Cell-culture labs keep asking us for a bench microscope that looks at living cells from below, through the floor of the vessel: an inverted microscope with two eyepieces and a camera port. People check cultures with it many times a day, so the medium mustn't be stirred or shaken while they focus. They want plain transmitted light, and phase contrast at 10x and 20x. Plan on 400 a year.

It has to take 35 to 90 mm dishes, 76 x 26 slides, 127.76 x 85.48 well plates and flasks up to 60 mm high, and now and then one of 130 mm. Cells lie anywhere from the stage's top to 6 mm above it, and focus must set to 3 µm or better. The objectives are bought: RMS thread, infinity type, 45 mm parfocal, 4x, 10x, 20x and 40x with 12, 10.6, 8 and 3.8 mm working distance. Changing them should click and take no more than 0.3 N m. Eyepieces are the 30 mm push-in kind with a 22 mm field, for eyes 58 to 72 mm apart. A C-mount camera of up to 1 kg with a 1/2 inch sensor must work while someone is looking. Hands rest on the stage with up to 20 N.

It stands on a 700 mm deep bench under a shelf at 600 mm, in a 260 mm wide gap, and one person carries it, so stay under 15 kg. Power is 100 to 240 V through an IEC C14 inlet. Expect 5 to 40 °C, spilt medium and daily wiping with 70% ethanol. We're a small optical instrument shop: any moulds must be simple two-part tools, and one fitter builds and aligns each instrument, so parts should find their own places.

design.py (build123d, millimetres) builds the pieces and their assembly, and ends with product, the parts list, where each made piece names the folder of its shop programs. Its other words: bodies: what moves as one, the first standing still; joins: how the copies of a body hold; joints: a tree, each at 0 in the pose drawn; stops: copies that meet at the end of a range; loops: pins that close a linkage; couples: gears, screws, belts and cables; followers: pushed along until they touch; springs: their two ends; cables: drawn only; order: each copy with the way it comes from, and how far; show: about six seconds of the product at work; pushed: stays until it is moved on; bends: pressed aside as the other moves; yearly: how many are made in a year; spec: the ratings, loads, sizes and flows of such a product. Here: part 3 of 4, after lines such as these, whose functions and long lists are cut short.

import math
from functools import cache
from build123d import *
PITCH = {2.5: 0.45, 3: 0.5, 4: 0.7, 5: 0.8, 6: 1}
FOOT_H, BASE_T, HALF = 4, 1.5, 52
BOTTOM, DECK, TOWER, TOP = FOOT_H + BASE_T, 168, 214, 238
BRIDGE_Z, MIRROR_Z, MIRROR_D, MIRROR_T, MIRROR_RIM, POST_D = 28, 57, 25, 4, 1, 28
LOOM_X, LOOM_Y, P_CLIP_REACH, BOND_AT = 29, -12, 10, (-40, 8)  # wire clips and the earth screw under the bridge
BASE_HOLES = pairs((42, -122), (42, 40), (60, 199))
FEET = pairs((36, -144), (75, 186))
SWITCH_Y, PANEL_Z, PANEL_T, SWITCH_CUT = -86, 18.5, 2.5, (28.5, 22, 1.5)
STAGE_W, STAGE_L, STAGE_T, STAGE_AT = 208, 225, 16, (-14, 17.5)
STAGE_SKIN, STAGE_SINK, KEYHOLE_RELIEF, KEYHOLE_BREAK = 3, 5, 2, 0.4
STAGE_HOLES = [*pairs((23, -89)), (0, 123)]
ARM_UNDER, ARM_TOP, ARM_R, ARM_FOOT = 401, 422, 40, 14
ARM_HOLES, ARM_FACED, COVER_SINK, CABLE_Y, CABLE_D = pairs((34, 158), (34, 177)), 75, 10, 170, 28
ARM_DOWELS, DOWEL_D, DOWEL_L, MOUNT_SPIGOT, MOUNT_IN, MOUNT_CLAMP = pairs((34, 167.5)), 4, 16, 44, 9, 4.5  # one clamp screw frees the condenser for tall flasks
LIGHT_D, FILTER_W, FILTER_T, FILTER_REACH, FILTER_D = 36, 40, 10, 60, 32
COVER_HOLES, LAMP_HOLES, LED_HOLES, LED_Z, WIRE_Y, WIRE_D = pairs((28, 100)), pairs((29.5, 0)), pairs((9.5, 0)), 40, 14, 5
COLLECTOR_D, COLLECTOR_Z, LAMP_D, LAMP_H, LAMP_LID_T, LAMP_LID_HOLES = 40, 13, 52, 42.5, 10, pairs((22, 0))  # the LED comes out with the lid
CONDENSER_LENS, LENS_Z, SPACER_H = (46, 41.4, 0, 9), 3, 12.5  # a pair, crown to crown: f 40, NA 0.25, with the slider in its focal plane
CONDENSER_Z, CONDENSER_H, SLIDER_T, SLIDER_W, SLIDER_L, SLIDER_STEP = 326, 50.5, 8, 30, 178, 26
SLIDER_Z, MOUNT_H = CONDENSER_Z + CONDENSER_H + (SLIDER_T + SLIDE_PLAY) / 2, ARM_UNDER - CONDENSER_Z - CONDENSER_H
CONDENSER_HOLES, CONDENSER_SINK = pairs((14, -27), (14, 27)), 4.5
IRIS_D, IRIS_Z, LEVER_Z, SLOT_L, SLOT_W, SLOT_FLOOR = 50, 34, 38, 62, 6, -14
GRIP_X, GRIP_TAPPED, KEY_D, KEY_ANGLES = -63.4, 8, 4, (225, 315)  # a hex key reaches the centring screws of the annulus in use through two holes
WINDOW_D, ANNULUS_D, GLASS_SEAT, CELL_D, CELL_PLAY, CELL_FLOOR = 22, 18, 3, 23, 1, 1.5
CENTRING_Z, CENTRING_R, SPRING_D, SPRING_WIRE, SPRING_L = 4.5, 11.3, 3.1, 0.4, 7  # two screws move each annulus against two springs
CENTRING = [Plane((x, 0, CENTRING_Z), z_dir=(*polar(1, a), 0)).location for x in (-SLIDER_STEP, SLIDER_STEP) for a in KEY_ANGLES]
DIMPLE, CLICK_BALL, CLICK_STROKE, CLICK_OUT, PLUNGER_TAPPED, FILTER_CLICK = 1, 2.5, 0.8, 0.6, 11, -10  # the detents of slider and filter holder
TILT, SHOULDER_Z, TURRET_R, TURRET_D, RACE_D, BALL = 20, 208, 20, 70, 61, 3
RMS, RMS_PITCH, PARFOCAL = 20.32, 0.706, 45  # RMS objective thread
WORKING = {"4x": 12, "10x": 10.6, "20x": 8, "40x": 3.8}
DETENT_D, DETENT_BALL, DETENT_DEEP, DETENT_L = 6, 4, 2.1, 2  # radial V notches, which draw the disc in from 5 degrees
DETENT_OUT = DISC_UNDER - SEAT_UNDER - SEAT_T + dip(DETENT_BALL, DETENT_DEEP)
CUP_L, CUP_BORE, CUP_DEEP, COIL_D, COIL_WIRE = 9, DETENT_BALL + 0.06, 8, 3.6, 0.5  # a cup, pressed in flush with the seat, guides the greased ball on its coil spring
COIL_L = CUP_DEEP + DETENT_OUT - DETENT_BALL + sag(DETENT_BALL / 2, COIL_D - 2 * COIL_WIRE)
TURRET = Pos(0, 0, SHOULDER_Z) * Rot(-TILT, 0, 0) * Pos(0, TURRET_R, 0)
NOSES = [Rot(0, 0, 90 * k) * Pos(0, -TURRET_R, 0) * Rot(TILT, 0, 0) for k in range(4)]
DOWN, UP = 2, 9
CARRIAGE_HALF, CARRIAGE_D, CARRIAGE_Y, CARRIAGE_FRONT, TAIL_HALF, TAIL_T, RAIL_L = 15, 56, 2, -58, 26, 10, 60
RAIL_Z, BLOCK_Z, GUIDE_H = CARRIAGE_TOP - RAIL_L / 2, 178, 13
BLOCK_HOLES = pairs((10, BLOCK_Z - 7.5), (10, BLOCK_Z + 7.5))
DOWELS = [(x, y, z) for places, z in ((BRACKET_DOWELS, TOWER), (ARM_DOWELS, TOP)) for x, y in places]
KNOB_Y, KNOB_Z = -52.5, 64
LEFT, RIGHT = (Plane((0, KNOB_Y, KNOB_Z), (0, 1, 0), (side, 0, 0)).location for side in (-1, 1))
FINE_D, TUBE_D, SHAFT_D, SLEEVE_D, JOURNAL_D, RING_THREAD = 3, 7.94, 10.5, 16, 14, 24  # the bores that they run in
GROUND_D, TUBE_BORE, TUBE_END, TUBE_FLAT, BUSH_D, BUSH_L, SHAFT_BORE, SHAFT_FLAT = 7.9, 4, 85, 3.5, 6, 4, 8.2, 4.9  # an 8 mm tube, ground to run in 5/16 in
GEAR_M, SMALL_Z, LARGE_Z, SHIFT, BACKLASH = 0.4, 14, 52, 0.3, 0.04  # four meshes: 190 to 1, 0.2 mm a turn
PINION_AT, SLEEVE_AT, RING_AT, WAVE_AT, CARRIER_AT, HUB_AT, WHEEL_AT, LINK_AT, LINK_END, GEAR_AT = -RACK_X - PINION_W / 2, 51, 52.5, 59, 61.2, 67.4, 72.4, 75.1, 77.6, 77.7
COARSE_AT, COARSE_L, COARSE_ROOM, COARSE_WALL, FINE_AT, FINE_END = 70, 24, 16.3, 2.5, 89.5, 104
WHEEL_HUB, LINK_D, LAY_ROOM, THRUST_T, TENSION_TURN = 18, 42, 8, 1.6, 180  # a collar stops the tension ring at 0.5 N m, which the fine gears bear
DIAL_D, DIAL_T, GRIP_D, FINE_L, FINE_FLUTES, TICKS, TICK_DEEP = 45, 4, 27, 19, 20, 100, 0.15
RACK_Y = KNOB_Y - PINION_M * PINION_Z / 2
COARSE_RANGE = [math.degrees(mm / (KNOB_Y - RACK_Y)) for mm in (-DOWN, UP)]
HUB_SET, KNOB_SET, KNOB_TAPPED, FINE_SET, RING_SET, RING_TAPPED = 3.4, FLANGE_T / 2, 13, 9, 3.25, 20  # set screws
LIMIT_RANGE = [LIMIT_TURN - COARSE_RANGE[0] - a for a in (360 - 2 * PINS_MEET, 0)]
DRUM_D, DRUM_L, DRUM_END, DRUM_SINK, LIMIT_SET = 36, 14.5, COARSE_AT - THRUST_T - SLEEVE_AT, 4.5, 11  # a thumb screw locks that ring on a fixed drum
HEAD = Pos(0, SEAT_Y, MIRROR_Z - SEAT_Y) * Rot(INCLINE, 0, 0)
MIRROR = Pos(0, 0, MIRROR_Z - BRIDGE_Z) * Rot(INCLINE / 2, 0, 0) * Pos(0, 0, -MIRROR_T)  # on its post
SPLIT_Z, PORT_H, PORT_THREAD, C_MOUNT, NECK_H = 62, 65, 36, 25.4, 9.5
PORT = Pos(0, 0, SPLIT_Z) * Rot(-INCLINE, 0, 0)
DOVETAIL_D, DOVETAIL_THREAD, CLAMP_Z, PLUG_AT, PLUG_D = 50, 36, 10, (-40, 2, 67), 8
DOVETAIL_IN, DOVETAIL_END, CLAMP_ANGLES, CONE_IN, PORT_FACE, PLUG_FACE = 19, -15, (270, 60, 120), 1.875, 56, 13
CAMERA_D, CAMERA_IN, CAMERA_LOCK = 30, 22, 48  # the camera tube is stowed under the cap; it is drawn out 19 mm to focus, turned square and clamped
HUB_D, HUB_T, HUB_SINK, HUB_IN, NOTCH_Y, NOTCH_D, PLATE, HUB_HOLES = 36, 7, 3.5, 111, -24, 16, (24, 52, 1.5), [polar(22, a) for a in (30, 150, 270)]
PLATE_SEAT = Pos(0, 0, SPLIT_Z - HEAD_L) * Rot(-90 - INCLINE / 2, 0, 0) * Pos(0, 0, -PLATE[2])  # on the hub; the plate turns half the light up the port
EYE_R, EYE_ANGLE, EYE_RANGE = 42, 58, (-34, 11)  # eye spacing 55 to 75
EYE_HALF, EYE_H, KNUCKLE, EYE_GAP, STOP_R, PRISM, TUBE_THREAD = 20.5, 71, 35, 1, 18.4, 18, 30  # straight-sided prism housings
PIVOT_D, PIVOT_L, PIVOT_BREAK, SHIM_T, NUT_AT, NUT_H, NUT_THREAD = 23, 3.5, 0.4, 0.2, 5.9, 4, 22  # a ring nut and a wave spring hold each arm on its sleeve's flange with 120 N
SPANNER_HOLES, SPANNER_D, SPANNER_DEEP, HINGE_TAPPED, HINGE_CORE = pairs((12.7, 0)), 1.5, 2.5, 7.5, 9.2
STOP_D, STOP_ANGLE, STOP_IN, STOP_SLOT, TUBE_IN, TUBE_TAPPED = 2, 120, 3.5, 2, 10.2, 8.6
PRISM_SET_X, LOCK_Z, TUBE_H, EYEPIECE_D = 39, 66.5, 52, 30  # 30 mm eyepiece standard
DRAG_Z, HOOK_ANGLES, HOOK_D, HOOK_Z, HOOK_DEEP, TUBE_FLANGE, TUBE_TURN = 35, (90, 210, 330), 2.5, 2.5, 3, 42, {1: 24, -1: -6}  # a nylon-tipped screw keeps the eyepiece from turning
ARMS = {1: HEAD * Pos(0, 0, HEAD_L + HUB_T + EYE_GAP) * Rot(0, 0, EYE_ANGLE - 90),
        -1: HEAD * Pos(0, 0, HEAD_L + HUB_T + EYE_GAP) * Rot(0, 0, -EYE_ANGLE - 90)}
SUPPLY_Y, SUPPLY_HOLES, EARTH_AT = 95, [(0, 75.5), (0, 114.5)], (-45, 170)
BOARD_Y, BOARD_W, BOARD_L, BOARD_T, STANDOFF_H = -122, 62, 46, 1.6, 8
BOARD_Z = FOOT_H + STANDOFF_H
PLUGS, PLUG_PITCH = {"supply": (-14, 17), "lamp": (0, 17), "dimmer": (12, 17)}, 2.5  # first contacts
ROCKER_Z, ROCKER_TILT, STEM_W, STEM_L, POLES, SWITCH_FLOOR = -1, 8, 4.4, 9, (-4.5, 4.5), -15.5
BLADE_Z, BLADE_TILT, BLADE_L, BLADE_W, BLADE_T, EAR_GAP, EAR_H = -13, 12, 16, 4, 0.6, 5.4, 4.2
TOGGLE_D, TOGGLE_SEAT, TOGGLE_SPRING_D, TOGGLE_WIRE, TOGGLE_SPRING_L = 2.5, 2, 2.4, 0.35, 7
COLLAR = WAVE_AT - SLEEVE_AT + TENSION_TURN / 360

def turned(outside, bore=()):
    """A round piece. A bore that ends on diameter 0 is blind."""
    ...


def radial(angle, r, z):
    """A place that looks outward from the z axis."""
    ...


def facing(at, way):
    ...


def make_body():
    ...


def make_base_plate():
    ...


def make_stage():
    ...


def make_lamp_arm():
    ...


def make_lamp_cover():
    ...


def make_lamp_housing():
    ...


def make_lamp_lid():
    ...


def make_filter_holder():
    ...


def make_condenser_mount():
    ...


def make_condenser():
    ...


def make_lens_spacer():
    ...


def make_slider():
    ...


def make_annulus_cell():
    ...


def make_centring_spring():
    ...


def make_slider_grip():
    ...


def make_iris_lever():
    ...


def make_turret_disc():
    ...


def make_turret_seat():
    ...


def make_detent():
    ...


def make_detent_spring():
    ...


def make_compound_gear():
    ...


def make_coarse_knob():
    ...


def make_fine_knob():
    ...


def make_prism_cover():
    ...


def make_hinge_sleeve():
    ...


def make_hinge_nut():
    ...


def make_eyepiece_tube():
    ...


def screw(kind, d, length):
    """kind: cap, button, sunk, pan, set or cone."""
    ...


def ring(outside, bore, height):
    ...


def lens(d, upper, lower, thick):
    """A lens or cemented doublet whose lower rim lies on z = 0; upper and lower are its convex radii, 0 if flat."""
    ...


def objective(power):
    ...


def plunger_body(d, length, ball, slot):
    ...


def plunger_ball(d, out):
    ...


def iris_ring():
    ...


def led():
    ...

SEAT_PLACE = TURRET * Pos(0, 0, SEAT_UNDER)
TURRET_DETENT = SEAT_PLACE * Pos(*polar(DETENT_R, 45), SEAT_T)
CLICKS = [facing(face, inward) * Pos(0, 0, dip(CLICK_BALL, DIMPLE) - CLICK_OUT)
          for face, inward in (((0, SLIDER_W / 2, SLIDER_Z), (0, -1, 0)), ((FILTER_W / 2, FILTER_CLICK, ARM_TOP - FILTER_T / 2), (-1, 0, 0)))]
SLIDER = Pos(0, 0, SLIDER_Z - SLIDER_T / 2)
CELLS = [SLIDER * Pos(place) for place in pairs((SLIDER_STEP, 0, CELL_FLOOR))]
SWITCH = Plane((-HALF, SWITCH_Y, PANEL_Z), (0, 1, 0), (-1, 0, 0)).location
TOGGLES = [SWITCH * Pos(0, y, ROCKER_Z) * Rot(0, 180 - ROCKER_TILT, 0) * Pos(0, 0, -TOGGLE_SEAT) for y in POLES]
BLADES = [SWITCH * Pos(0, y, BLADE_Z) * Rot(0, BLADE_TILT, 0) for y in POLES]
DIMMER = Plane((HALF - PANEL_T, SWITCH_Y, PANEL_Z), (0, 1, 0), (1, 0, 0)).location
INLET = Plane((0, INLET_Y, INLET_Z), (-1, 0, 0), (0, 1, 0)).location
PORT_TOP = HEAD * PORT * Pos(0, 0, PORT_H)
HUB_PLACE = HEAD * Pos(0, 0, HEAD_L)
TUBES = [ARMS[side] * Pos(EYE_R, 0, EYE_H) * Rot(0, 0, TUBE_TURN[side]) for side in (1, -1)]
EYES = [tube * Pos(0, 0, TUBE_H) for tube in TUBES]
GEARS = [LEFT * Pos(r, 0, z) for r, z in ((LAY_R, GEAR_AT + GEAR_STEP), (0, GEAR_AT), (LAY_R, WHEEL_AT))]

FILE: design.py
HINGES = [HUB_PLACE * Pos(0, 0, HUB_T), ARMS[1] * Pos(0, 0, KNUCKLE)]
DRAGS = [tube * radial(0, EYEPIECE_D / 2 - 0.025, DRAG_Z) for tube in TUBES]
RING_BRAKE = LEFT * radial(0, RING_THREAD / 2, RING_AT + RING_SET)
LOCKS = [RIGHT * radial(90, DRUM_D / 2 - 0.5, SLEEVE_AT + LIMIT_SET), PORT_TOP * radial(CAMERA_LOCK, CAMERA_D / 2 - 0.025, NECK_H / 2)]
CLAMPS = [*[HEAD * radial(a, DOVETAIL_D / 2 - CONE_IN, CLAMP_Z) for a in CLAMP_ANGLES], radial(0, MOUNT_SPIGOT / 2 - CONE_IN, ARM_UNDER + MOUNT_CLAMP)]
FLIP = Rot(180, 0, 0)
BOND = Pos(*BOND_AT, BRIDGE_Z) * Rot(0, 0, 90) * FLIP
P_CLIPS = [Pos(side * LOOM_X, LOOM_Y, BRIDGE_Z) * Rot(0, 0, 90 - 90 * side) * FLIP for side in (-1, 1)]


def at(place, *point):
    return [round(v, 3) for v in (place * Pos(*point or (0, 0, 0))).position]


def way(place, *direction):
    return [round(b - a, 5) for a, b in zip(place.position, (place * Pos(*direction or (0, 0, 1))).position)]


def many(name, count):
    return [f"{name}-{k + 1}" for k in range(count)]


def thread(male, d, pitch, start, end, place=Pos()):
    return {"male": male, "d": d, "pitch": pitch, "from": at(place, 0, 0, start), "to": at(place, 0, 0, end)}


def made(name, material, finish, *threads, **more):
    return {name: {"folder": name.lower().replace(" ", "_"), "material": material, "finish": finish, **({"threads": list(threads)} if threads else {}), **more}}


def bought(name, what, material, finish, grams, *threads, **more):
    return {name: {"bought": what, "material": material, "finish": finish, "grams": grams, **({"threads": list(threads)} if threads else {}), **more}}


def put(copies, direction, travel=40):
    return {"put": [copies] if isinstance(copies, str) else copies, "from": direction, "travel": travel}


def group(name, first, *steps):
    return {"group": name, "steps": [{"put": [first]}, *steps]}


def joint(name, kind, on, place, limits=None, **more):
    return {"name": name, "type": kind, "on": on, "moves": name, "at": at(place), "axis": way(place), **({"range": list(limits)} if limits else {}), **more}


def wire(colour, *points):
    """A lead through points; at each it runs from the point before toward the point after."""
    ways = [(Vector(b) - Vector(a)).normalized() for a, b in zip(points[:1] + points[:-1], points[1:] + points[-1:])]
    return {"d": 1.6, "finish": colour + " plastic", "through": [["frame", list(p), [round(v, 3) for v in w]] for p, w in zip(points, ways)]}


def pin(plug, k):
    """Contact k of a plug on the board."""
    x, y = PLUGS[plug]
    return x + k * PLUG_PITCH, y + BOARD_Y, BOARD_Z + BOARD_T + 2


def clipped(side, k, layer):
    """Where a lead enters and leaves a clip, from the rear."""
    return [(side * (LOOM_X + 0.8 * k), LOOM_Y + y, BRIDGE_Z - 3.2 + 0.8 * layer) for y in (24, 7, -7)]


def act(name, joint, start, end, grip, place, by, *curve, source="worked"):
    return {"act": name, "joint": joint, "from": start, "to": end, "grip": grip, "at": place, "hold": "Body-1", "by": by, "curve": [list(p) for p in curve], "source": source}


ALU, CAST, BRASS, STEEL = "aluminium 6061-T6", "aluminium A356", "brass C360", "stainless steel 303"
WHITE, BLACK, MATT, DARK_BRASS = "#eceae8 paint", "#1b1b1d anodised aluminium", "#101010 paint", "#1b1b1d blackened brass"
X, Y, Z, NX, NY, NZ = [1, 0, 0], [0, 1, 0], [0, 0, 1], [-1, 0, 0], [0, -1, 0], [0, 0, -1]
BEAM, SPINDLE = way(HEAD), way(TURRET)
PLUNGER, RAIL, IRIS = "ball plunger M4 x 9, slot, steel, light spring, 2 to 5 N", "profile rail and carriage miniature 12, standard, 60 long, 2.84 kN", "iris diaphragm 50 mm, 10 leaves, aperture 2 to 30"
BRAKE, DRAG, PLAIN_EYEPIECE = "set screw with nylon tip M3 x 8, socket 1.5", "set screw with nylon tip M3 x 4, socket 1.5", "eyepiece WF10x/22, 30 mm"
EYEPIECE, ROCKER, POT = "eyepiece WF10x/22, 30 mm, with dioptre ring", "lit rocker switch 31 x 25, green, 2-pole, 16 A, 230 V, 5 N, toggles 1.7 N/mm, free length 9", "rotary potentiometer 16 mm, 10k linear, shaft 20, M7"
HINGE_STACK, ARM_PARTS = ("Hinge shim", "Hinge spring", "Hinge nut"), ("Prism cover", "Prism screw", "Eyepiece tube", "Tube lock screw", "Drag screw", "Drag tip")
TERMINAL = {name: (7.62 * (k - 2), SUPPLY_Y + 24, BOTTOM + 17.5) for k, name in enumerate(("live", "neutral", "earth", "minus", "plus"))}
EARTH_TAG = (EARTH_AT[0] + 13, EARTH_AT[1], BOTTOM + 0.8)
STANDARD = {"Stage screw": "ISO4762 M4x20", "Arm bolt": "ISO4762 M6x25", "Base screw": "ISO7380 M4x8", "Bracket screw": "ISO4762 M4x20", "Block screw": "ISO4762 M3x8",
            "Rail screw": "ISO4762 M3x8", "Rack screw": "ISO4762 M3x16", "Seat screw": "ISO4762 M3x10", "Post screw": "ISO4762 M3x12", "Knob screw": "ISO4762 M3x10",
            "Hub screw": "ISO4762 M3x12", "Lamp screw": "ISO4762 M3x10", "Condenser screw": "ISO4762 M3x25", "LED screw": "ISO7045 M2.5x6", "Cover screw": "TAPPING 2.9x19",
            "Inlet screw": "ISO10642 M3x10", "Supply screw": "ISO7380 M3x4", "Board screw": "ISO7380 M3x6", "Standoff": "STANDOFF M3x8", "Earth stud": "STUD M4x12",
            "Earth nut": "ISO4032 M4", "Foot": "FOOT 20x4", "Wheel set screw": "ISO4026 M3x4", "Hub set screw": "ISO4026 M4x8", "Fine set screw": "ISO4026 M3x10",
            "Dimmer set screw": "ISO4026 M3x6", "Centring screw": "ISO4026 M4x6", "Tube lock screw": "ISO4026 M3x4", "Prism screw": "ISO4026 M3x10",
            "Stop pin": "ISO2338 2x6", "Limit pin": "ISO2338 3x8", "Lay pin": "ISO2338 3x20", "Seat dowel": "ISO2338 3x10", "Dowel": "ISO2338 4x16",
            "Earth screw": "ISO7380 M4x8", "Clip screw": "ISO7380 M4x8", "Sleeve screw": "ISO4762 M3x20", "Lid screw": "ISO4762 M3x12", "Detent ball": f"BALL {DETENT_BALL}"}

product = {
    "name": "Inverted trinocular biological microscope",
    "yearly": 400,
    "pieces": {
        **made("Body", CAST, WHITE, thread(False, DOVETAIL_THREAD, 1, 0, -13, HEAD)), **made("Lamp arm", CAST, WHITE),  # the body's cored room is sprayed matt black
        **made("Head", CAST, WHITE, thread(False, PORT_THREAD, 1, PORT_H, PORT_H - 12, PORT), inside=MATT),
        **made("Base plate", "galvanised steel DX51D", "zinc steel"), **made("Stage", ALU, BLACK), **made("Lamp cover", "ABS", "#14489c plastic"),
        **made("Lamp housing", ALU, BLACK), **made("Filter holder", ALU, BLACK), **made("Condenser mount", ALU, BLACK), **made("Condenser", ALU, BLACK),
        **made("Slider", ALU, BLACK, thread(False, 4, 0.7, 0, -GRIP_TAPPED, facing((GRIP_X, -SLIDER_W / 2, SLIDER_T / 2), NY))),
        **made("Slider grip", ALU, BLACK, thread(True, 4, 0.7, -1.5, -7)), **made("Iris lever", "aluminium 7075-T6", BLACK, thread(True, 3, 0.5, -1.3, -4.5)),
        **made("Turret disc", BRASS, "chrome"), **made("Turret seat", ALU, BLACK), **made("Carriage", ALU, BLACK), **made("Guide bracket", ALU, BLACK),
        **made("Rack", BRASS, "brass"), **made("Mirror post", ALU, BLACK), **made("Sleeve", BRASS, "brass", thread(True, RING_THREAD, 1, 0, COLLAR - 2)),
        **made("Tension ring", ALU, BLACK, thread(False, RING_THREAD, 1, 0, WAVE_AT - RING_AT)), **made("Pinion shaft", "stainless steel 420", "stainless steel"),
        **made("Fine shaft", STEEL, "stainless steel"), **made("Coarse tube", "stainless steel 304", "stainless steel"), **made("Fine pinion", BRASS, "brass"), **made("Output wheel", BRASS, "brass"),
        **made("Compound gear", "acetal (POM)", "white plastic"), **made("Gear carrier", ALU, BLACK), **made("Knob hub", ALU, BLACK), **made("Link plate", BRASS, "brass"),
        **made("Coarse knob", "ABS", "#1b1b1d plastic"), **made("Fine knob", ALU, BLACK), **made("Dovetail", BRASS, DARK_BRASS, thread(True, DOVETAIL_THREAD, 1, -2, -11)),
        **made("Hub", ALU, BLACK, thread(False, TUBE_THREAD, 1, HUB_T, HUB_T - HINGE_TAPPED)),
        **made("Hinge sleeve", BRASS, DARK_BRASS, thread(True, TUBE_THREAD, 1, -1.5, -5.8), thread(True, NUT_THREAD, 0.75, NUT_AT + 1.3, NUT_AT + NUT_H)), **made("Prism cover", "aluminium 5052-H32", WHITE),
        **{k: v for name, top in (("Right arm", KNUCKLE), ("Left arm", EYE_H)) for k, v in made(
            name, ALU, WHITE, thread(False, TUBE_THREAD, 1, top, top - HINGE_TAPPED), thread(False, TUBE_THREAD, 1, EYE_H, EYE_H - TUBE_TAPPED, Pos(EYE_R, 0)), inside=MATT).items()},
        **made("Eyepiece tube", ALU, BLACK, thread(True, TUBE_THREAD, 1, -2, -7)), **made("Port cap", "acetal (POM)", "#1b1b1d plastic"),
        **made("Port tube", ALU, BLACK, thread(True, PORT_THREAD, 1, -2, -10)), **made("Board", "FR4", "green plastic"),
        **made("Limit ring", ALU, BLACK), **made("Lay pinion", BRASS, "brass"), **made("Lay wheel", BRASS, "brass"), **made("Lens spacer", ALU, BLACK),
        **made("Lock sleeve", BRASS, "brass"), **made("Lamp lid", ALU, BLACK), **made("Light tube", ALU, BLACK), **made("Annulus cell", ALU, BLACK),
        **made("Centring spring", "stainless steel 304", "stainless steel"), **made("Camera tube", ALU, BLACK, thread(True, C_MOUNT, 0.794, NECK_H + 1.3, NECK_H + 4)),
        **made("Hinge nut", BRASS, DARK_BRASS, thread(False, NUT_THREAD, 0.75, 0, NUT_H)), **made("Hinge cap", ALU, BLACK, thread(True, TUBE_THREAD, 1, -1.5, -5.8)),
        **made("Detent", BRASS, "brass"), **made("Detent spring", "stainless steel 304", "stainless steel"),
        **{name: {"bought": what} for name, what in STANDARD.items()},
        **{k: v for p in WORKING for k, v in bought(f"Objective {p}", f"long working distance infinity objective {p}, RMS" + ", with phase ring" * (p in ("10x", "20x")), "brass", "chrome", 80, thread(True, RMS, RMS_PITCH, 0, -4.5)).items()},
        **bought("Eyepiece barrel", EYEPIECE, "aluminium", BLACK, 45, thread(True, 35, 1, 5, 14.5)),
        **bought("Eyepiece ring", EYEPIECE, "aluminium", BLACK, 15, thread(False, 35, 1, 8, 17.5)), **bought("Eye lens", EYEPIECE, "glass", "clear glass", 8),
        **bought("Plain eyepiece", PLAIN_EYEPIECE, "aluminium", BLACK, 60), **bought("Plain eye lens", PLAIN_EYEPIECE, "glass", "clear glass", 8),
        **bought("Relay lens", "achromatic doublet 25 mm, f 150 mm, coated 400-700 nm", "glass", "clear glass", 6.5),
        **bought("Exit lens", "achromatic doublet 30 mm, f 160 mm, coated 400-700 nm", "glass", "clear glass", 12),
        **bought("Tube lens", "achromatic doublet 25 mm, f 180 mm, coated 400-700 nm", "glass", "clear glass", 6),
        **bought("Port lens", "achromatic doublet 25 mm, f 70 mm, coated 400-700 nm", "glass", "clear glass", 9),  # 0.39x: the field covers a 1/2 inch sensor
        **bought("Collector lens", "plano-convex lens 40 mm, f 40 mm, dense flint, flat side frosted", "glass", "clear glass", 26),
        **bought("Condenser lens", "plano-convex lens 46 mm, f 80 mm", "glass", "clear glass", 23),
        **bought("Mirror", "front-surface mirror 25 x 4", "glass", "chrome", 5), **bought("Filter", "green filter 32 x 2", "glass", "clear glass", 4),
        **bought("Annulus", "phase annulus on glass 18 x 2", "glass", "clear glass", 1.3),
        **bought("Camera splitter", "plate beam splitter 24 x 52 x 1.5, coated 50:50 for a 45 degree turn", "glass", "clear glass", 4.7),
        **bought("Compensator", "glass window 17.9 x 18, N-BK7", "glass", "clear glass", 11.4),  # gives the right eye as much glass as the left
        **bought("Splitter prism", "rhomboid beam splitter prism 50:50, 18 mm, offset 42", "glass", "clear glass", 45),
        **bought("Rhomb prism", "rhomboid prism 18 mm, offset 42", "glass", "clear glass", 34),
        **bought("Iris", IRIS, "aluminium", BLACK, 20), **bought("Iris ring", IRIS, "aluminium", BLACK, 10, thread(False, 3, 0.5, 0, -5, facing((0, -IRIS_D / 2, 2.9), NY))),
        **bought("Ball cage", "ball cage ring 61 mm, 18 balls of 3 mm", "bearing steel", "bright steel", 3),
        **bought("Turret stud", "shoulder screw 6 x 12, M5, ISO 7379, 12.9", "alloy steel", "blackened steel", 6, thread(True, 5, 0.8, 0, -9.5)),
        **bought("Plunger", PLUNGER, "mild steel", "blackened steel", 0.7, thread(True, 4, 0.7, -9, 0)), **bought("Plunger ball", PLUNGER, "hardened steel", "hardened steel", 0.06),
        **bought("Guide rail", RAIL, "bearing steel", "ground steel", 39),
        **bought("Guide block", RAIL, "bearing steel", "ground steel", 34, *[thread(False, 3, 0.5, 0, -3.5, Pos(x, z - BLOCK_Z, GUIDE_H)) for x, z in BLOCK_HOLES]),
        **bought("Tension spring", "wave spring washer 25 x 35 x 0.4, for 25 mm shaft, 60 N", "spring steel", "bright steel", 1.4, flexible=True),
        **bought("Fine spring", "curved spring washer 3.2 x 9 x 0.1, 2 N", "spring steel", "bright steel", 0.05, flexible=True),
        **bought("Turret spring", "curved spring washer 6.4 x 12 x 0.3, 25 N", "spring steel", "bright steel", 0.2, flexible=True),
        **bought("Friction washer", "nylon washer 25 x 36 x 1", "PA6", "white plastic", 0.6),
        **bought("Thrust washer", "ptfe washer M8, 8.4 x 16 x 1.6", "PTFE", "white plastic", 0.5), **bought("Bush", "sintered bronze bush 3 x 6 x 4", "sintered bronze", "bronze", 0.56),
        **bought("Hinge spring", "wave spring washer 23 x 27.6 x 0.5, 4 waves, 120 N at 1.2", "spring steel", "bright steel", 0.7, flexible=True),
        **bought("Hinge shim", "shim ring 23 x 28 x 0.2, steel", "spring steel", "bright steel", 0.3),
        **bought("Thumb screw", "knurled thumb screw M4 x 16, with collar, head 16 x 9.5", STEEL, "stainless steel", 9, thread(True, 4, 0.7, 0, -16)),
        **bought("Clamp screw", "set screw with cone point M5 x 16, ISO 4027, socket 2.5", "steel, 45H", "blackened steel", 1.8, thread(True, 5, 0.8, 0, CONE_IN - 16)),
        **bought("Drag screw", DRAG, "steel, 45H", "blackened steel", 0.11, thread(True, 3, 0.5, 0.75, 4)), **bought("Drag tip", DRAG, "pa66", "white plastic", 0.003),
        **bought("Ring screw", BRAKE, "steel, 45H", "blackened steel", 0.28, thread(True, 3, 0.5, 0.75, 8)), **bought("Ring tip", BRAKE, "pa66", "white plastic", 0.003),
        **bought("Earth washer", "spring lock washer M4, DIN 127 B, 4.1 x 7.6 x 0.9", "zinc steel", "zinc steel", 0.2),
        **bought("Supply washer", "spring lock washer M3, DIN 127 B, 3.1 x 6.2 x 0.8", "zinc steel", "zinc steel", 0.1),  # keeps the screws within the 2 mm that the supply allows
        **bought("Wire clip", "nylon P-clip 4 mm, 10 wide, M4, black", "pa6", "black plastic", 0.55),
        **bought("Lead grommet", "rubber sleeve grommet for a 5 mm hole, bore 3.6", "silicone", "black rubber", 0.2),
        **bought("Head plug", "push-in rubber blanking plug 8 mm, head 12", "rubber", "black rubber", 0.5),
        **bought("LED", "white COB LED 9 W, 10.5 V, on an aluminium board 24 mm", "aluminium", "white plastic", 3),
        **bought("Switch", ROCKER, "pa66", "black plastic", 11), **bought("Rocker", ROCKER, "pc", "#0c8a55 plastic", 4),
        **bought("Rocker plunger", ROCKER, "pa66", "white plastic", 0.04), **bought("Rocker spring", ROCKER, "spring steel", "bright steel", 0.06), **bought("Contact blade", ROCKER, "brass", "silver", 0.4),
        **bought("Inlet", "IEC appliance inlet C14, 10 A, with fuse 2 A, screwed, 4.8 mm tabs", "pa6", "black plastic", 18),
        **bought("Supply", "mains power supply, 12 V DC 15 W output, metal case with screw terminals", "aluminium", "aluminium", 130, *[thread(False, 3, 0.5, 0, 3.2, Pos(x, y - SUPPLY_Y)) for x, y in SUPPLY_HOLES]),
        **bought("Potentiometer", POT, "zinc steel", "zinc steel", 6.5, thread(True, 7, 0.75, 1, 7)), **bought("Potentiometer shaft", POT, "aluminium", "aluminium", 1.6),
        **bought("Panel nut", "panel nut M7 x 0.75", "brass", "nickel", 0.8, thread(False, 7, 0.75, 0, 2)),
        **bought("Dimmer knob", "control knob with set screw, 20 x 16, 6 mm shaft, aluminium", "aluminium", BLACK, 10, thread(False, 3, 0.5, 3, 10, facing((0, 0, 9), Y))),
        **bought("Earth tag", "ring terminal 1.5 mm2, M4", "copper", "tin", 0.7),
    },
    "bodies": {
        "frame": ["Body-1"],
        "coarse": ["Gear carrier-1", "Lay pin-1", "Link plate-1", "Coarse tube-1", *many("Bush", 2), "Knob hub-1", "Limit pin-2", "Hub set screw-1", *many("Coarse knob", 2), *many("Knob screw", 6)],
        "tension": ["Tension ring-1", "Ring screw-1", "Ring tip-1"],
        "limit": ["Limit ring-1", "Limit pin-1"], "limit lock": ["Thumb screw-1"],
        "fine": ["Fine shaft-1", "Fine pinion-1", *many("Fine knob", 2), *many("Fine set screw", 2), "Fine spring-1"],
        "gear 1": ["Compound gear-1"], "gear 2": ["Compound gear-2"], "gear 3": ["Lay pinion-1", "Lay wheel-1"],
        "output": ["Output wheel-1", "Wheel set screw-1"],
        "pinion": ["Pinion shaft-1"],
        "lift": ["Carriage-1", "Guide rail-1", *many("Rail screw", 2), "Rack-1", *many("Rack screw", 2), "Turret seat-1", *many("Seat screw", 2), "Ball cage-1", "Turret stud-1",
                 "Turret spring-1", "Detent-1", "Detent spring-1", *many("Seat dowel", 2)],
        "turret": ["Turret disc-1", *[f"Objective {p}-1" for p in WORKING]],
        "turret detent": ["Detent ball-1"],
        "slider": ["Slider-1", "Slider grip-1", "Centring screw-2", "Centring screw-4", *many("Centring spring", 4)],
        **{f"centring {k}": [f"Centring screw-{2 * k - 1}"] for k in (1, 2)}, **{f"annulus {k}": [f"Annulus cell-{k}", f"Annulus-{k}"] for k in (1, 2)},
        "slider detent": ["Plunger ball-1"], "filter detent": ["Plunger ball-2"],
        "iris": ["Iris ring-1", "Iris lever-1"],
        "filter": ["Filter holder-1", "Filter-1"],
        "swivel": ["Right arm-1", "Splitter prism-1", "Compensator-1", "Stop pin-1", *[f"{n}-2" for n in ("Hinge sleeve", *HINGE_STACK)], *[f"{n}-1" for n in ARM_PARTS]],
        "spacing": ["Left arm-1", "Rhomb prism-1", "Hinge cap-1", *[f"{n}-2" for n in ARM_PARTS]],
        "right eyepiece": ["Plain eyepiece-1", "Plain eye lens-1"],
        "left eyepiece": ["Eyepiece barrel-1"],
        "dioptre": ["Eyepiece ring-1", "Eye lens-1"],
        "cap": ["Port cap-1"], "camera": ["Camera tube-1"], "camera lock": ["Thumb screw-2"],
        "power": ["Rocker-1", *many("Rocker spring", 2)],
        **{f"toggle {k}": [f"Rocker plunger-{k}"] for k in (1, 2)}, **{f"blade {k}": [f"Contact blade-{k}"] for k in (1, 2)},
        "dimmer": ["Potentiometer shaft-1", "Dimmer knob-1", "Dimmer set screw-1"],
    },
    "joins": [  # the dovetail, the hinge sleeves and nuts, the plungers, the grips and the plain set screws also get thread locker, which no join names
        *[[a, b, "press"] for a, b in (("Sleeve-1", "Body-1"), ("Lay pin-1", "Gear carrier-1"), ("Head plug-1", "Head-1"), ("Earth stud-1", "Base plate-1"),
                                       ("Limit pin-1", "Limit ring-1"), ("Limit pin-2", "Knob hub-1"), ("Lead grommet-1", "Lamp lid-1"), ("Detent-1", "Turret seat-1"), ("Light tube-1", "Dovetail-1"))],
        *[[c, host, "press"] for name, count, host in (("Dowel", 4, "Body-1"), ("Seat dowel", 2, "Carriage-1"), ("Bush", 2, "Coarse tube-1")) for c in many(name, count)],
        *[[a, b, "solder"] for a, b in (("Link plate-1", "Coarse tube-1"), ("Lay wheel-1", "Lay pinion-1"), ("Fine pinion-1", "Fine shaft-1"))],
        *[[c, "Base plate-1", "press"] for c in many("Standoff", 4)], *[[c, "Base plate-1", "glue"] for c in many("Foot", 4)],
        *[[a, b, "glue"] for a, b in (("Relay lens-1", "Body-1"), ("Exit lens-1", "Dovetail-1"), ("Tube lens-1", "Hub-1"), ("Camera splitter-1", "Hub-1"), ("Port lens-1", "Port tube-1"),
                                      ("Mirror-1", "Mirror post-1"), ("Collector lens-1", "Lamp housing-1"), ("Condenser lens-1", "Condenser-1"), ("Iris-1", "Condenser-1"),
                                      ("Filter-1", "Filter holder-1"), ("Annulus-1", "Annulus cell-1"), ("Annulus-2", "Annulus cell-2"), ("Splitter prism-1", "Right arm-1"),
                                      ("Rhomb prism-1", "Left arm-1"), ("Prism cover-1", "Right arm-1"), ("Prism cover-2", "Left arm-1"),
                                      ("Condenser lens-2", "Condenser-1"), ("Compensator-1", "Right arm-1"), ("Relay lens-2", "Light tube-1"), ("Stop pin-1", "Right arm-1"))],
        ["Switch-1", "Body-1", "snap"],
    ],
    "joints": [
        joint("coarse", "hinge", "frame", LEFT, COARSE_RANGE, holds_by=["Friction washer-1", "Gear carrier-1"]),  # forced at a stop, either knob slips through the fine train at 0.5 N m
        joint("tension", "screw", "frame", LEFT, (-175, TENSION_TURN), pitch=1, holds_by=["Ring tip-1", "Sleeve-1"]),
        joint("limit", "hinge", "frame", RIGHT, LIMIT_RANGE, after={"limit lock": 180, "coarse": COARSE_RANGE[0]}, holds_by=["Thumb screw-1", "Lock sleeve-1"]),
        joint("limit lock", "screw", "limit", LOCKS[0], (0, 360), pitch=PITCH[4]),
        joint("fine", "hinge", "coarse", LEFT, after={"coarse": 0}, holds_by=["Fine spring-1", "Coarse knob-1"]),  # it turns at any coarse setting, over the whole stroke
        *[joint(f"gear {k + 1}", "hinge", "coarse", place) for k, place in enumerate(GEARS)],
        joint("output", "hinge", "coarse", LEFT), joint("pinion", "hinge", "frame", LEFT),

        joint("lift", "slide", "frame", Pos(0, CARRIAGE_FRONT, BLOCK_Z), (-DOWN, UP)),
        joint("turret", "hinge", "lift", TURRET, holds_by=["Detent ball-1", "Turret disc-1"]),
        joint("turret detent", "slide", "lift", TURRET_DETENT * FLIP, (0, DETENT_OUT)),
        joint("slider", "slide", "frame", facing((0, 0, SLIDER_Z), NX), (-SLIDER_STEP, 130), comes_out=True, holds_by=["Plunger ball-1", "Slider-1"]),
        *[joint(f"{name} detent", "slide", "frame", place * FLIP, (CLICK_OUT - CLICK_STROKE, CLICK_OUT)) for name, place in zip(("slider", "filter"), CLICKS)],
        *[step for k, place in enumerate(CENTRING[::2], 1) for step in (  # the other screw of each pair moves the cell across in the same way
            joint(f"centring {k}", "screw", "slider", SLIDER * place, [side * 360 * CELL_PLAY / PITCH[4] for side in (-1, 1)], pitch=PITCH[4]),
            joint(f"annulus {k}", "slide", "slider", SLIDER * place, (-CELL_PLAY, CELL_PLAY)))],
        joint("iris", "hinge", "frame", Pos(0, 0, CONDENSER_Z + LEVER_Z), (-45, 45)),
        joint("filter", "slide", "frame", facing((0, 0, ARM_TOP - FILTER_T), NY), (0, 70), comes_out=True, holds_by=["Plunger ball-2", "Filter holder-1"]),
        joint("swivel", "hinge", "frame", ARMS[1], holds_by=["Right arm-1", "Hinge sleeve-1"]),
        joint("spacing", "hinge", "swivel", ARMS[1] * FLIP, EYE_RANGE, holds_by=["Left arm-1", "Hinge sleeve-2"]),
        joint("right eyepiece", "slide", "swivel", EYES[0], (0, 25), comes_out=True, holds_by=["Drag tip-1", "Plain eyepiece-1"]),
        joint("left eyepiece", "slide", "spacing", EYES[1], (0, 25), comes_out=True, holds_by=["Drag tip-2", "Eyepiece barrel-1"]),
        joint("dioptre", "screw", "left eyepiece", EYES[1], (-135, 135), pitch=8, holds_by=["Eyepiece ring-1", "Eyepiece barrel-1"]),  # eight starts: 3 mm, or 5 dioptres, each way
        joint("cap", "slide", "camera", PORT_TOP, (0, 20), loose=True),
        joint("camera", "slide", "frame", PORT_TOP, (0, 35), comes_out=True, after={"camera lock": 180}, holds_by=["Thumb screw-2", "Camera tube-1"]),  # it also turns in its bore, as the eyepieces do
        joint("camera lock", "screw", "frame", LOCKS[1], (0, 360), pitch=PITCH[4]),
        joint("power", "hinge", "frame", SWITCH * Pos(0, 0, ROCKER_Z) * Rot(-90, 0, 0), (0, 2 * ROCKER_TILT)),
        *[joint(f"blade {k}", "hinge", "frame", place * Rot(90, 0, 0), (0, 2 * BLADE_TILT)) for k, place in enumerate(BLADES, 1)],
        *[joint(f"toggle {k}", "slide", "power", place * Pos(0, 0, TOGGLE_SPRING_L) * FLIP, (0, 1)) for k, place in enumerate(TOGGLES, 1)],
        joint("dimmer", "hinge", "frame", DIMMER * FLIP, (0, 300)),
    ],
    "stops": [*[{"joint": name, "at": end, "between": ["Carriage-1", stop]} for name, ends in (("coarse", COARSE_RANGE), ("lift", (-DOWN, UP)))
                for end, stop in zip(ends, ("Body-1", "Guide bracket-1"))],
              *[{"joint": "spacing", "at": end, "between": ["Stop pin-1", "Left arm-1"]} for end in EYE_RANGE],
              *[{"joint": "limit", "at": end, "between": ["Limit pin-1", "Limit pin-2"]} for end in LIMIT_RANGE],
              {"joint": "tension", "at": TENSION_TURN, "between": ["Tension ring-1", "Sleeve-1"]},
              *[{"joint": f"annulus {k}", "at": side * CELL_PLAY, "between": [f"Annulus cell-{k}", "Slider-1"]} for k in (1, 2) for side in (-1, 1)],
              {"joint": "slider", "at": -SLIDER_STEP, "between": ["Slider grip-1", "Condenser mount-1"]}],
    "couples": [
        *[{"follows": a, "drive": b, "ratio": -SMALL_Z / LARGE_Z, "between": [c, d]} for a, b, c, d in (
            ("gear 1", "fine", "Compound gear-1", "Fine pinion-1"), ("gear 2", "gear 1", "Compound gear-2", "Compound gear-1"),
            ("gear 3", "gear 2", "Lay wheel-1", "Compound gear-2"), ("output", "gear 3", "Output wheel-1", "Lay pinion-1"))],
        {"follows": "lift", "drive": "pinion", "ratio": math.radians(KNOB_Y - RACK_Y), "between": ["Rack-1", "Pinion shaft-1"]},
    ],
    "loops": [{"between": ["output", "pinion"], "at": at(LEFT, 0, -SHAFT_FLAT - 3, HUB_AT + HUB_SET), "axis": way(LEFT)}],
    "bends": [["Tension spring-1", "Tension ring-1"]],
    "followers": [*[{"joint": f"{name} detent", "between": pair, "toward": -1} for name, *pair in (
        ("turret", "Detent ball-1", "Turret disc-1"), ("slider", "Plunger ball-1", "Slider-1"), ("filter", "Plunger ball-2", "Filter holder-1"))],
        *[{"joint": f"annulus {k}", "between": [f"Annulus cell-{k}", f"Centring screw-{2 * k - 1}"], "toward": 1} for k in (1, 2)],
        *[{"joint": f"blade {k}", "between": [f"Contact blade-{k}", "Rocker-1"], "pushed": True} for k in (1, 2)],
        *[{"joint": f"toggle {k}", "between": [f"Rocker plunger-{k}", f"Contact blade-{k}"], "toward": -1} for k in (1, 2)]],
    "springs": [*[{"copy": f"Centring spring-{k + 1}", "from": ["slider", at(SLIDER * place, 0, 0, -CENTRING_R - SPRING_L)], "to": [f"annulus {k // 2 + 1}", at(SLIDER * place, 0, 0, -CENTRING_R)]}
                  for k, place in enumerate(CENTRING)],
                {"copy": "Detent spring-1", "from": ["lift", at(TURRET_DETENT, 0, 0, -CUP_DEEP)], "to": ["turret detent", at(TURRET_DETENT, 0, 0, COIL_L - CUP_DEEP)]},
                *[{"copy": f"Rocker spring-{k}", "from": ["power", at(place)], "to": [f"toggle {k}", at(place, 0, 0, TOGGLE_SPRING_L)]} for k, place in enumerate(TOGGLES, 1)]],
    "cables": [
        *[wire(colour, at(INLET, 7 * k, 3, -32), (-7 * k, 160, 36), (-30 - k, 130, 12), (-30 - k, 50, 14), *clipped(-1, k, -1), (-24 - k, -55, 15 - 3 * k), (-18, SWITCH_Y + 6, PANEL_Z - 5.5 * k), at(SWITCH, 10, 5.5 * k, -26))
          for colour, k in (("brown", 1), ("blue", -1))],
        *[wire(colour, at(SWITCH, 0, 5.5 * k, -26), (-14, SWITCH_Y + 4, PANEL_Z - 5.5 * k), (-18 - k, -50, 14 - 3 * k), *clipped(-1, k, 1)[::-1], (-30 - k, 110, 22), (-22 - k, 124, 28 - k), TERMINAL[end])
          for colour, k, end in (("brown", 1, "live"), ("blue", -1, "neutral"))],
        wire("green", at(INLET, 0, 7, -32), (-10, 160, 44), (-36, 120, 30), (BOND_AT[0], 45, BRIDGE_Z - 1), at(BOND, 13, 0, 0.8)),
        wire("green", at(INLET, 0, 7, -32), (-4, 162, 40), (-20, 164, 18), EARTH_TAG), wire("green", TERMINAL["earth"], (0, 132, 28), (-16, 158, 14), EARTH_TAG),
        *[wire(colour, TERMINAL[end], (22 - k, 124, 28 - k), (30 - k, 110, 22), *clipped(1, -k, 1), (6 - k, -60, 18), (-12 - k, -92, 27), pin("supply", (1 - k) // 2))
          for colour, k, end in (("red", 1, "plus"), ("black", -1, "minus"))],
        *[wire(colour, pin("lamp", (1 - k) // 2), (2 - k, -92, 27), (14 - k, -60, 18), *clipped(1, -k, -1)[::-1], (33 - k, 120, 16), (20 - k, 150, 70), (-k, CABLE_Y, 160), (-k, CABLE_Y, TOP), (-k, CABLE_Y - 4, 360),
               (-k, 145, ARM_UNDER + 8), (-k, 90, ARM_UNDER + 11), (-k, 55, ARM_TOP + 12), (-k, 30, ARM_TOP + 56), (-k, WIRE_Y, ARM_TOP + 54), (-k, WIRE_Y, ARM_TOP + LED_Z),
               (-2 * k, WIRE_Y - 3.5, ARM_TOP + LED_Z - 1.7)) for colour, k in (("red", 1), ("black", -1))],
        *[wire(colour, pin("dimmer", k), (18 + 2 * k, -108, 28 - 2 * k), (36, -110, PANEL_Z + 5 - 4 * k), at(DIMMER, -17, 5 - 5 * k, -3.5)) for k, colour in enumerate(("orange", "yellow", "grey"))],
    ],
    "order": [
        {"put": ["Body-1"]}, put("Relay lens-1", Z), put(many("Dowel", 4), Z),
        group("sleeve", "Sleeve-1", put("Tension ring-1", X, 50), put(["Ring screw-1", "Ring tip-1"], Y, 20)), put("@sleeve", NX),
        group("seat", "Turret seat-1", put("Detent-1", SPINDLE)),
        group("slide", "Carriage-1", put(many("Seat dowel", 2), SPINDLE), put(["Guide rail-1", "Guide block-1"], NY), put(many("Rail screw", 2), NY), put("Guide bracket-1", NY), put(many("Block screw", 4), NY),
              put("Rack-1", NY), put(many("Rack screw", 2), NY),
              *[put(c, SPINDLE) for c in ("@seat", many("Seat screw", 2), "Ball cage-1", "Detent spring-1", "Detent ball-1", "Turret disc-1", "Turret spring-1", "Turret stud-1")]),
        put("@slide", Z, 210), put(many("Bracket screw", 2), Z), put("Pinion shaft-1", X, 140),  # through the lock sleeve's seat
        group("limit", "Limit ring-1", put("Limit pin-1", X), put("Lock sleeve-1", X), put("Thumb screw-1", Z)), put("@limit", X), put(many("Sleeve screw", 3), X),
        group("lay gear", "Lay pinion-1", put("Lay wheel-1", NX)), group("knob hub", "Knob hub-1", put("Limit pin-2", NX)),
        group("carrier", "Gear carrier-1", put("Lay pin-1", NX)), group("fine shaft", "Fine shaft-1", put("Fine pinion-1", NX)),
        group("tube", "Coarse tube-1", put("Link plate-1", NX), put("Bush-1", NX), put("Bush-2", X)),
        *[put(c, NX) for c in ("Tension spring-1", "Friction washer-1", "@carrier", "Output wheel-1")], put("Wheel set screw-1", Z, 25), put("@tube", NX, 190), put("Thrust washer-1", X),
        put("@knob hub", X), put("Hub set screw-1", Y), *[put(c, NX) for c in ("@lay gear", "Compound gear-2", "Compound gear-1")], put("@fine shaft", NX, 200),
        put("Coarse knob-1", NX), put(many("Knob screw", 3), NX), put("Fine spring-1", NX), put("Fine knob-1", NX), put("Fine set screw-1", NZ, 30),
        put("Coarse knob-2", X), put(many("Knob screw", 6)[3:], X), put("Fine knob-2", X), put("Fine set screw-2", NZ, 30),
        *[put(f"Objective {p}-1", way(TURRET * nose)) for p, nose in zip(("10x", "20x", "40x", "4x"), NOSES)],
        group("mirror", "Mirror post-1", put("Mirror-1", way(MIRROR))), put("@mirror", NZ, 70), put(many("Post screw", 2), NZ),
        put(["Switch-1", "Rocker-1", *many("Rocker spring", 2), *many("Rocker plunger", 2), *many("Contact blade", 2)], NX),
        put("Inlet-1", Y), put(many("Inlet screw", 2), Y), put(["Potentiometer-1", "Potentiometer shaft-1"], NX, 25),
        put("Panel nut-1", X), put("Dimmer knob-1", X), put("Dimmer set screw-1", Z, 12),
        *[put(c, NZ) for c in (many("Wire clip", 2), many("Clip screw", 2), "Earth tag-2", "Earth washer-2", "Earth screw-1")],
        put("Stage-1", Z), put(many("Stage screw", 3), Z),
        group("slider", "Slider-1", *[put(c, way(place), 10) for c, place in zip(many("Centring spring", 4), CENTRING)], {"put": many("Annulus cell", 2), "path": [[0, -0.9, 0], [0, 0, 20]]},
              put(many("Annulus", 2), Z), *[put(c, way(place), 20) for c, place in zip(many("Centring screw", 4), CENTRING)], put("Slider grip-1", NY)),
        group("condenser", "Condenser-1", *[put(c, Z, 60) for c in ("Condenser lens-1", "Lens spacer-1", "Condenser lens-2")], put(["Iris-1", "Iris ring-1"], Z), put("Iris lever-1", NY),
              put("Condenser mount-1", Z), put(many("Condenser screw", 4), Z), put("@slider", NX, 140), put(["Plunger-1", "Plunger ball-1"], Y)),
        group("lid", "Lamp lid-1", put("Lead grommet-1", Z), put("LED-1", NZ), put(many("LED screw", 2), NZ)), group("lamp", "Lamp housing-1", put("Collector lens-1", NZ)),
        group("arm", "Lamp arm-1", put("@lamp", Z), put(many("Lamp screw", 2), Z, 60), put("@lid", Z), put(many("Lid screw", 2), Z), put("Lamp cover-1", Z, 60), put(many("Cover screw", 2), NZ)),
        put("@arm", Z), put(many("Arm bolt", 4), NZ, 250),  # up the hollow leg, on a hex key 300 long
        group("base", "Base plate-1", put([*many("Standoff", 4), "Earth stud-1"], NZ), put("Supply-1", Z), put(many("Supply washer", 2), NZ), put(many("Supply screw", 2), NZ), put("Board-1", Z), put(many("Board screw", 4), Z),
              put("Earth tag-1", Z), put("Earth washer-1", Z), put("Earth nut-1", Z), put(many("Foot", 4), NZ)),
        put("@base", NZ), put(many("Base screw", 6), NZ), put("@condenser", NZ), put("Clamp screw-4", X),
        group("relay", "Dovetail-1", put("Light tube-1", way(HEAD * FLIP)), put("Relay lens-2", way(HEAD * FLIP)), put("Exit lens-1", BEAM)), put("@relay", BEAM, 170),
        group("hub", "Hub-1", put("Tube lens-1", BEAM, 70), put("Hinge sleeve-1", BEAM), put("Camera splitter-1", way(HEAD * PLATE_SEAT))),
        group("port", "Port tube-1", put("Port lens-1", Z, 50)),
        group("head", "Head-1", put("@hub", BEAM, 120), put(many("Hub screw", 3), BEAM), put("@port", Z), put("Camera tube-1", Z), put("Thumb screw-2", way(LOCKS[1])), put("Head plug-1", NX),
              *[step for k, side, arm, glass, top in ((1, 1, "Right arm-1", "Splitter prism-1", ["Compensator-1", "Hinge sleeve-2", "Stop pin-1"]), (2, -1, "Left arm-1", "Rhomb prism-1", "Hinge cap-1"))
                for step in (*[put(c, BEAM, 130) for c in (arm, *[f"{n}-{k}" for n in HINGE_STACK])], put(glass, way(ARMS[side], 0, side, 0)), put(f"Prism screw-{k}", way(ARMS[side], 0, -side, 0), 15),
                             put(f"Prism cover-{k}", way(ARMS[side], 0, side, 0)), put(top, BEAM, 100), put(f"Eyepiece tube-{k}", BEAM), put(f"Tube lock screw-{k}", way(ARMS[side], 0, -side, 0), 15))]),
        put("@head", BEAM), *[put(c, way(place), 25) for c, place in zip(many("Clamp screw", 3), CLAMPS)],
        put(["Plain eyepiece-1", "Plain eye lens-1"], BEAM), put(["Eyepiece barrel-1", "Eyepiece ring-1", "Eye lens-1"], BEAM),
        *[put([f"Drag screw-{k}", f"Drag tip-{k}"], way(place), 10) for k, place in enumerate(DRAGS, 1)], put("Port cap-1", Z),
        group("filter", "Filter holder-1", put("Filter-1", Z)), put("@filter", NY, 70), put(["Plunger-2", "Plunger ball-2"], X),
    ],
    "show": [{"move": {"power": 16}, "seconds": 0.3}, {"light": True, "seconds": 0.4}, {"move": {"dimmer": 200, "turret": 90}, "seconds": 1.3}, {"move": {"coarse": 55}, "seconds": 1.2},
             {"move": {"fine": 360, "coarse": 55}, "seconds": 1}, {"move": {"coarse": 0}, "seconds": 0.6}, {"move": {"slider": SLIDER_STEP, "iris": 35, "spacing": -25}, "seconds": 1.4}],
    "spec": {
        "size": [227, 594, 510], "grams": 13100, "volts": 230, "watts": 13, "wetted": ["Stage-1"], "meets": ["water", "ethanol"], "range_c": [5, 40],  # only spills and wiping wet the stage
        "mates": [["Turret disc-1", "RMS nosepiece"], ["Objective 10x-1", "RMS objective"], ["Camera tube-1", "C-mount male"]],
        "work": [{"drive": "coarse", "by": "hand", "out": "lift", "travel": DOWN + UP}, {"drive": "fine", "by": "finger", "out": "lift", "travel": 0.2}],
        "loads": [{"on": "Stage-1", "newtons": 20, "way": NZ, "at": [-60, 0, TOP + STAGE_T]}, {"on": "Camera tube-1", "newtons": 10, "way": NZ}],
        "acts": [
            act("switch on", "power", 0, 16, "Rocker-1", at(SWITCH, 7, 0, 4.5), [*[[f"Rocker plunger-{k}", f"Contact blade-{k}"] for k in (1, 2)], *many("Rocker spring", 2)],
                (0, 0), (0.3, 4.5), (6, 3.5), (10, 0), (15.7, -2), (16, 4)),
            act("set brightness", "dimmer", 0, 300, "Dimmer knob-1", at(DIMMER, 10, 0, 18), ["wiper of the bought potentiometer"], (0, 12), (10, 8), (295, 8), (300, 40)),
            {"act": "lift", "mate": "dish 60", "from": 0, "to": 30, "at": [0, 0, TOP + STAGE_T], "hold": "Stage-1", "by": ["weight"], "curve": [[0, 0.15], [30, 0.15]], "source": "worked"},
            act("knob detent", "turret", 0, 90, "Turret disc-1", at(TURRET, -TURRET_D / 2, 0, -9), [["Detent ball-1", "Turret disc-1"], "Detent spring-1", "Turret spring-1"],
                (0, 0), (0.1, 190), (1.6, 265), (5, 45), (85, 45), (88.4, -110), (89.9, -70), (90, 0)),
            act("coarse focus", "coarse", 0, 80, "Coarse knob-1", at(LEFT, 27, 0, COARSE_AT + 12), [["Friction washer-1", "Gear carrier-1"], "Tension spring-1"], (0, 340), (3, 300), (80, 300)),
            act("fine focus", "fine", 0, 360, "Fine knob-1", at(LEFT, GRIP_D / 2, 0, FINE_AT + 12), [["Fine spring-1", "Coarse knob-1"], "grease"], (0, 4), (10, 3), (360, 3)),
            act("set eye spacing", "spacing", 0, -30, "Left arm-1", at(ARMS[-1], EYE_R + EYE_HALF, 0, 50), [["Left arm-1", "Hinge sleeve-2"], "Hinge spring-2", "grease"], (0, 8), (-2, 6), (-30, 6)),
            act("set dioptre", "dioptre", 0, 135, "Eyepiece ring-1", at(EYES[1], 19, 0, 15), ["grease"], (0, 40), (5, 30), (130, 30), (135, 80)),
            act("shift phase slider", "slider", 0, SLIDER_STEP, "Slider-1", [-SLIDER_L / 2 + 8, 0, SLIDER_Z], [["Plunger ball-1", "Slider-1"], "spring of the bought plunger"],
                (0, 0), (0.2, 4), (1, 1.5), (25, 1.5), (25.8, -1.5), (SLIDER_STEP, 0)),
            act("set iris", "iris", -45, 45, "Iris lever-1", [0, -IRIS_D / 2 - 16, CONDENSER_Z + LEVER_Z], ["leaves of the bought iris"], (-45, 1), (-40, 0.7), (40, 0.7), (45, 2)),
            act("pull filter", "filter", 0, 70, "Filter holder-1", [0, 8 - FILTER_REACH, ARM_TOP - FILTER_T / 2], [["Plunger ball-2", "Filter holder-1"], "spring of the bought plunger"],
                (0, 0), (0.2, 4), (1, 1.5), (10, 1.5), (16, 0.15), (70, 0.15)),
            act("lift port cap", "cap", 0, 20, "Port cap-1", at(PORT_TOP, 29, 0, NECK_H + 4), ["weight"], (0, 0.3), (20, 0.3)),
        ],
    },
}

if __name__ == "__main__":
    cap = lambda d, length: screw("cap", d, length)
    coarse_knob, fine_knob, compound, cell, spring = make_coarse_knob(), make_fine_knob(), make_compound_gear(), make_annulus_cell(), make_centring_spring()
    tube, cover, hinge_sleeve, hinge_nut = make_eyepiece_tube(), make_prism_cover(), make_hinge_sleeve(), make_hinge_nut()
    stem, field_stop = [(EYEPIECE_D - 0.05, -20), (EYEPIECE_D - 0.05, 0), (38, 0)], [(26, -20), (26, -10), (22, -10)]
    eye_cup = [(25, 18), (25, 20), (30, 20), (31, 22)]
    lower = lambda z: Pos(0, 0, z) * FLIP
    assembly = Compound(children=[
        make_body(),  # Body-1
        Pos(0, 0, FOOT_H) * make_base_plate(),  # Base plate-1
        *[Pos(x, y) * lower(FOOT_H) * screw("button", 4, 8) for x, y in BASE_HOLES],  # Base screw
        *[Pos(x, y, FOOT_H) * turned([(16.8, -FOOT_H), (20, 0)]) for x, y in FEET],  # Foot
        Pos(0, 0, TOP) * make_stage(),  # Stage-1
        *[Pos(x, y, TOP + STAGE_T - STAGE_SINK) * cap(4, 20) for x, y in STAGE_HOLES],  # Stage screw
        *[Pos(x, y, z - DOWEL_L / 2) * ring(DOWEL_D, 0, DOWEL_L) for x, y, z in DOWELS],  # Dowel
        make_lamp_arm(),  # Lamp arm-1
        *[Pos(x, y) * lower(TOP - 10) * cap(6, 25) for x, y in ARM_HOLES],  # Arm bolt
        Pos(0, 0, ARM_TOP) * make_lamp_cover(),  # Lamp cover-1
        *[Pos(x, y) * lower(ARM_UNDER + COVER_SINK) * screw("pan", 2.9, 19) for x, y in COVER_HOLES],  # Cover screw
        Pos(0, 0, ARM_TOP) * make_lamp_housing(),  # Lamp housing-1
        *[Pos(x, y, ARM_TOP + 4) * cap(3, 10) for x, y in LAMP_HOLES],  # Lamp screw
        Pos(0, 0, ARM_TOP + LED_Z) * make_lamp_lid(),  # Lamp lid-1
        *[Pos(x, y, ARM_TOP + LED_Z + LAMP_LID_T) * cap(3, 12) for x, y in LAMP_LID_HOLES],  # Lid screw
        Pos(0, WIRE_Y, ARM_TOP + LED_Z) * turned([(WIRE_D + 0.2, 0), (WIRE_D + 0.2, 10), (8, 10), (8, 11.5)], [(3.6, 0), (3.6, 11.5)]),  # Lead grommet-1
        lower(ARM_TOP + LED_Z) * led(),  # LED-1
        *[Pos(x, y) * lower(ARM_TOP + LED_Z - 1.6) * screw("pan", 2.5, 6) for x, y in LED_HOLES],  # LED screw
        lower(ARM_TOP + COLLECTOR_Z) * lens(COLLECTOR_D, 28, 0, 10.5),  # Collector lens-1
        Pos(0, 0, ARM_TOP - FILTER_T) * make_filter_holder(),  # Filter holder-1
        Pos(0, 0, ARM_TOP - 0.3 - GLASS_SEAT) * ring(FILTER_D, 0, 2),  # Filter-1
        Pos(0, 0, ARM_UNDER - MOUNT_H) * make_condenser_mount(),  # Condenser mount-1
        Pos(0, 0, CONDENSER_Z) * make_condenser(),  # Condenser-1
        *[Pos(x, y, ARM_UNDER - CONDENSER_SINK) * cap(3, 25) for x, y in CONDENSER_HOLES],  # Condenser screw
        *[place * lens(*CONDENSER_LENS) for place in (Pos(0, 0, CONDENSER_Z + LENS_Z), lower(CONDENSER_Z + LENS_Z + SPACER_H + 6))],  # Condenser lens
        Pos(0, 0, CONDENSER_Z + LENS_Z + 3) * make_lens_spacer(),  # Lens spacer-1
        Pos(0, 0, CONDENSER_Z + IRIS_Z) * turned([(IRIS_D, 0), (IRIS_D, 1), (38, 1), (38, 7), (IRIS_D, 7), (IRIS_D, 8)], [(30, 0), (30, 3.8), (22, 3.8), (22, 4.2), (30, 4.2), (30, 8)]),  # Iris-1
        Pos(0, 0, CONDENSER_Z + LEVER_Z - 2.9) * iris_ring(),  # Iris ring-1
        facing((0, 0.2 - IRIS_D / 2, CONDENSER_Z + LEVER_Z), NY) * make_iris_lever(),  # Iris lever-1
        SLIDER * make_slider(),  # Slider-1
        facing((GRIP_X, -SLIDER_W / 2, SLIDER_Z), NY) * make_slider_grip(),  # Slider grip-1
        *[place * cell for place in CELLS],  # Annulus cell
        *[place * Pos(0, 0, GLASS_SEAT) * ring(ANNULUS_D, 0, 2) for place in CELLS],  # Annulus
        *[SLIDER * place * Pos(0, 0, CENTRING_R + 6) * screw("set", 4, 6) for place in CENTRING],  # Centring screw
        *[SLIDER * place * Pos(0, 0, -CENTRING_R - SPRING_L) * spring for place in CENTRING],  # Centring spring
        *[place * plunger_body(4, 9, CLICK_BALL, slot=0.6) for place in CLICKS],  # Plunger
        *[place * plunger_ball(CLICK_BALL, CLICK_OUT) for place in CLICKS],  # Plunger ball
        TURRET_DETENT * make_detent(),  # Detent-1
        TURRET_DETENT * Pos(0, 0, -CUP_DEEP) * make_detent_spring(),  # Detent spring-1
        TURRET_DETENT * Pos(0, 0, DETENT_OUT - DETENT_BALL / 2) * Sphere(DETENT_BALL / 2),  # Detent ball-1
        TURRET * make_turret_disc(),  # Turret disc-1
        TURRET * NOSES[0] * objective("10x"),  # Objective 10x-1
        TURRET * NOSES[1] * objective("20x"),  # Objective 20x-1
        TURRET * NOSES[2] * objective("40x"),  # Objective 40x-1
        TURRET * NOSES[3] * objective("4x"),  # Objective 4x-1
        SEAT_PLACE * make_turret_seat(),  # Turret seat-1
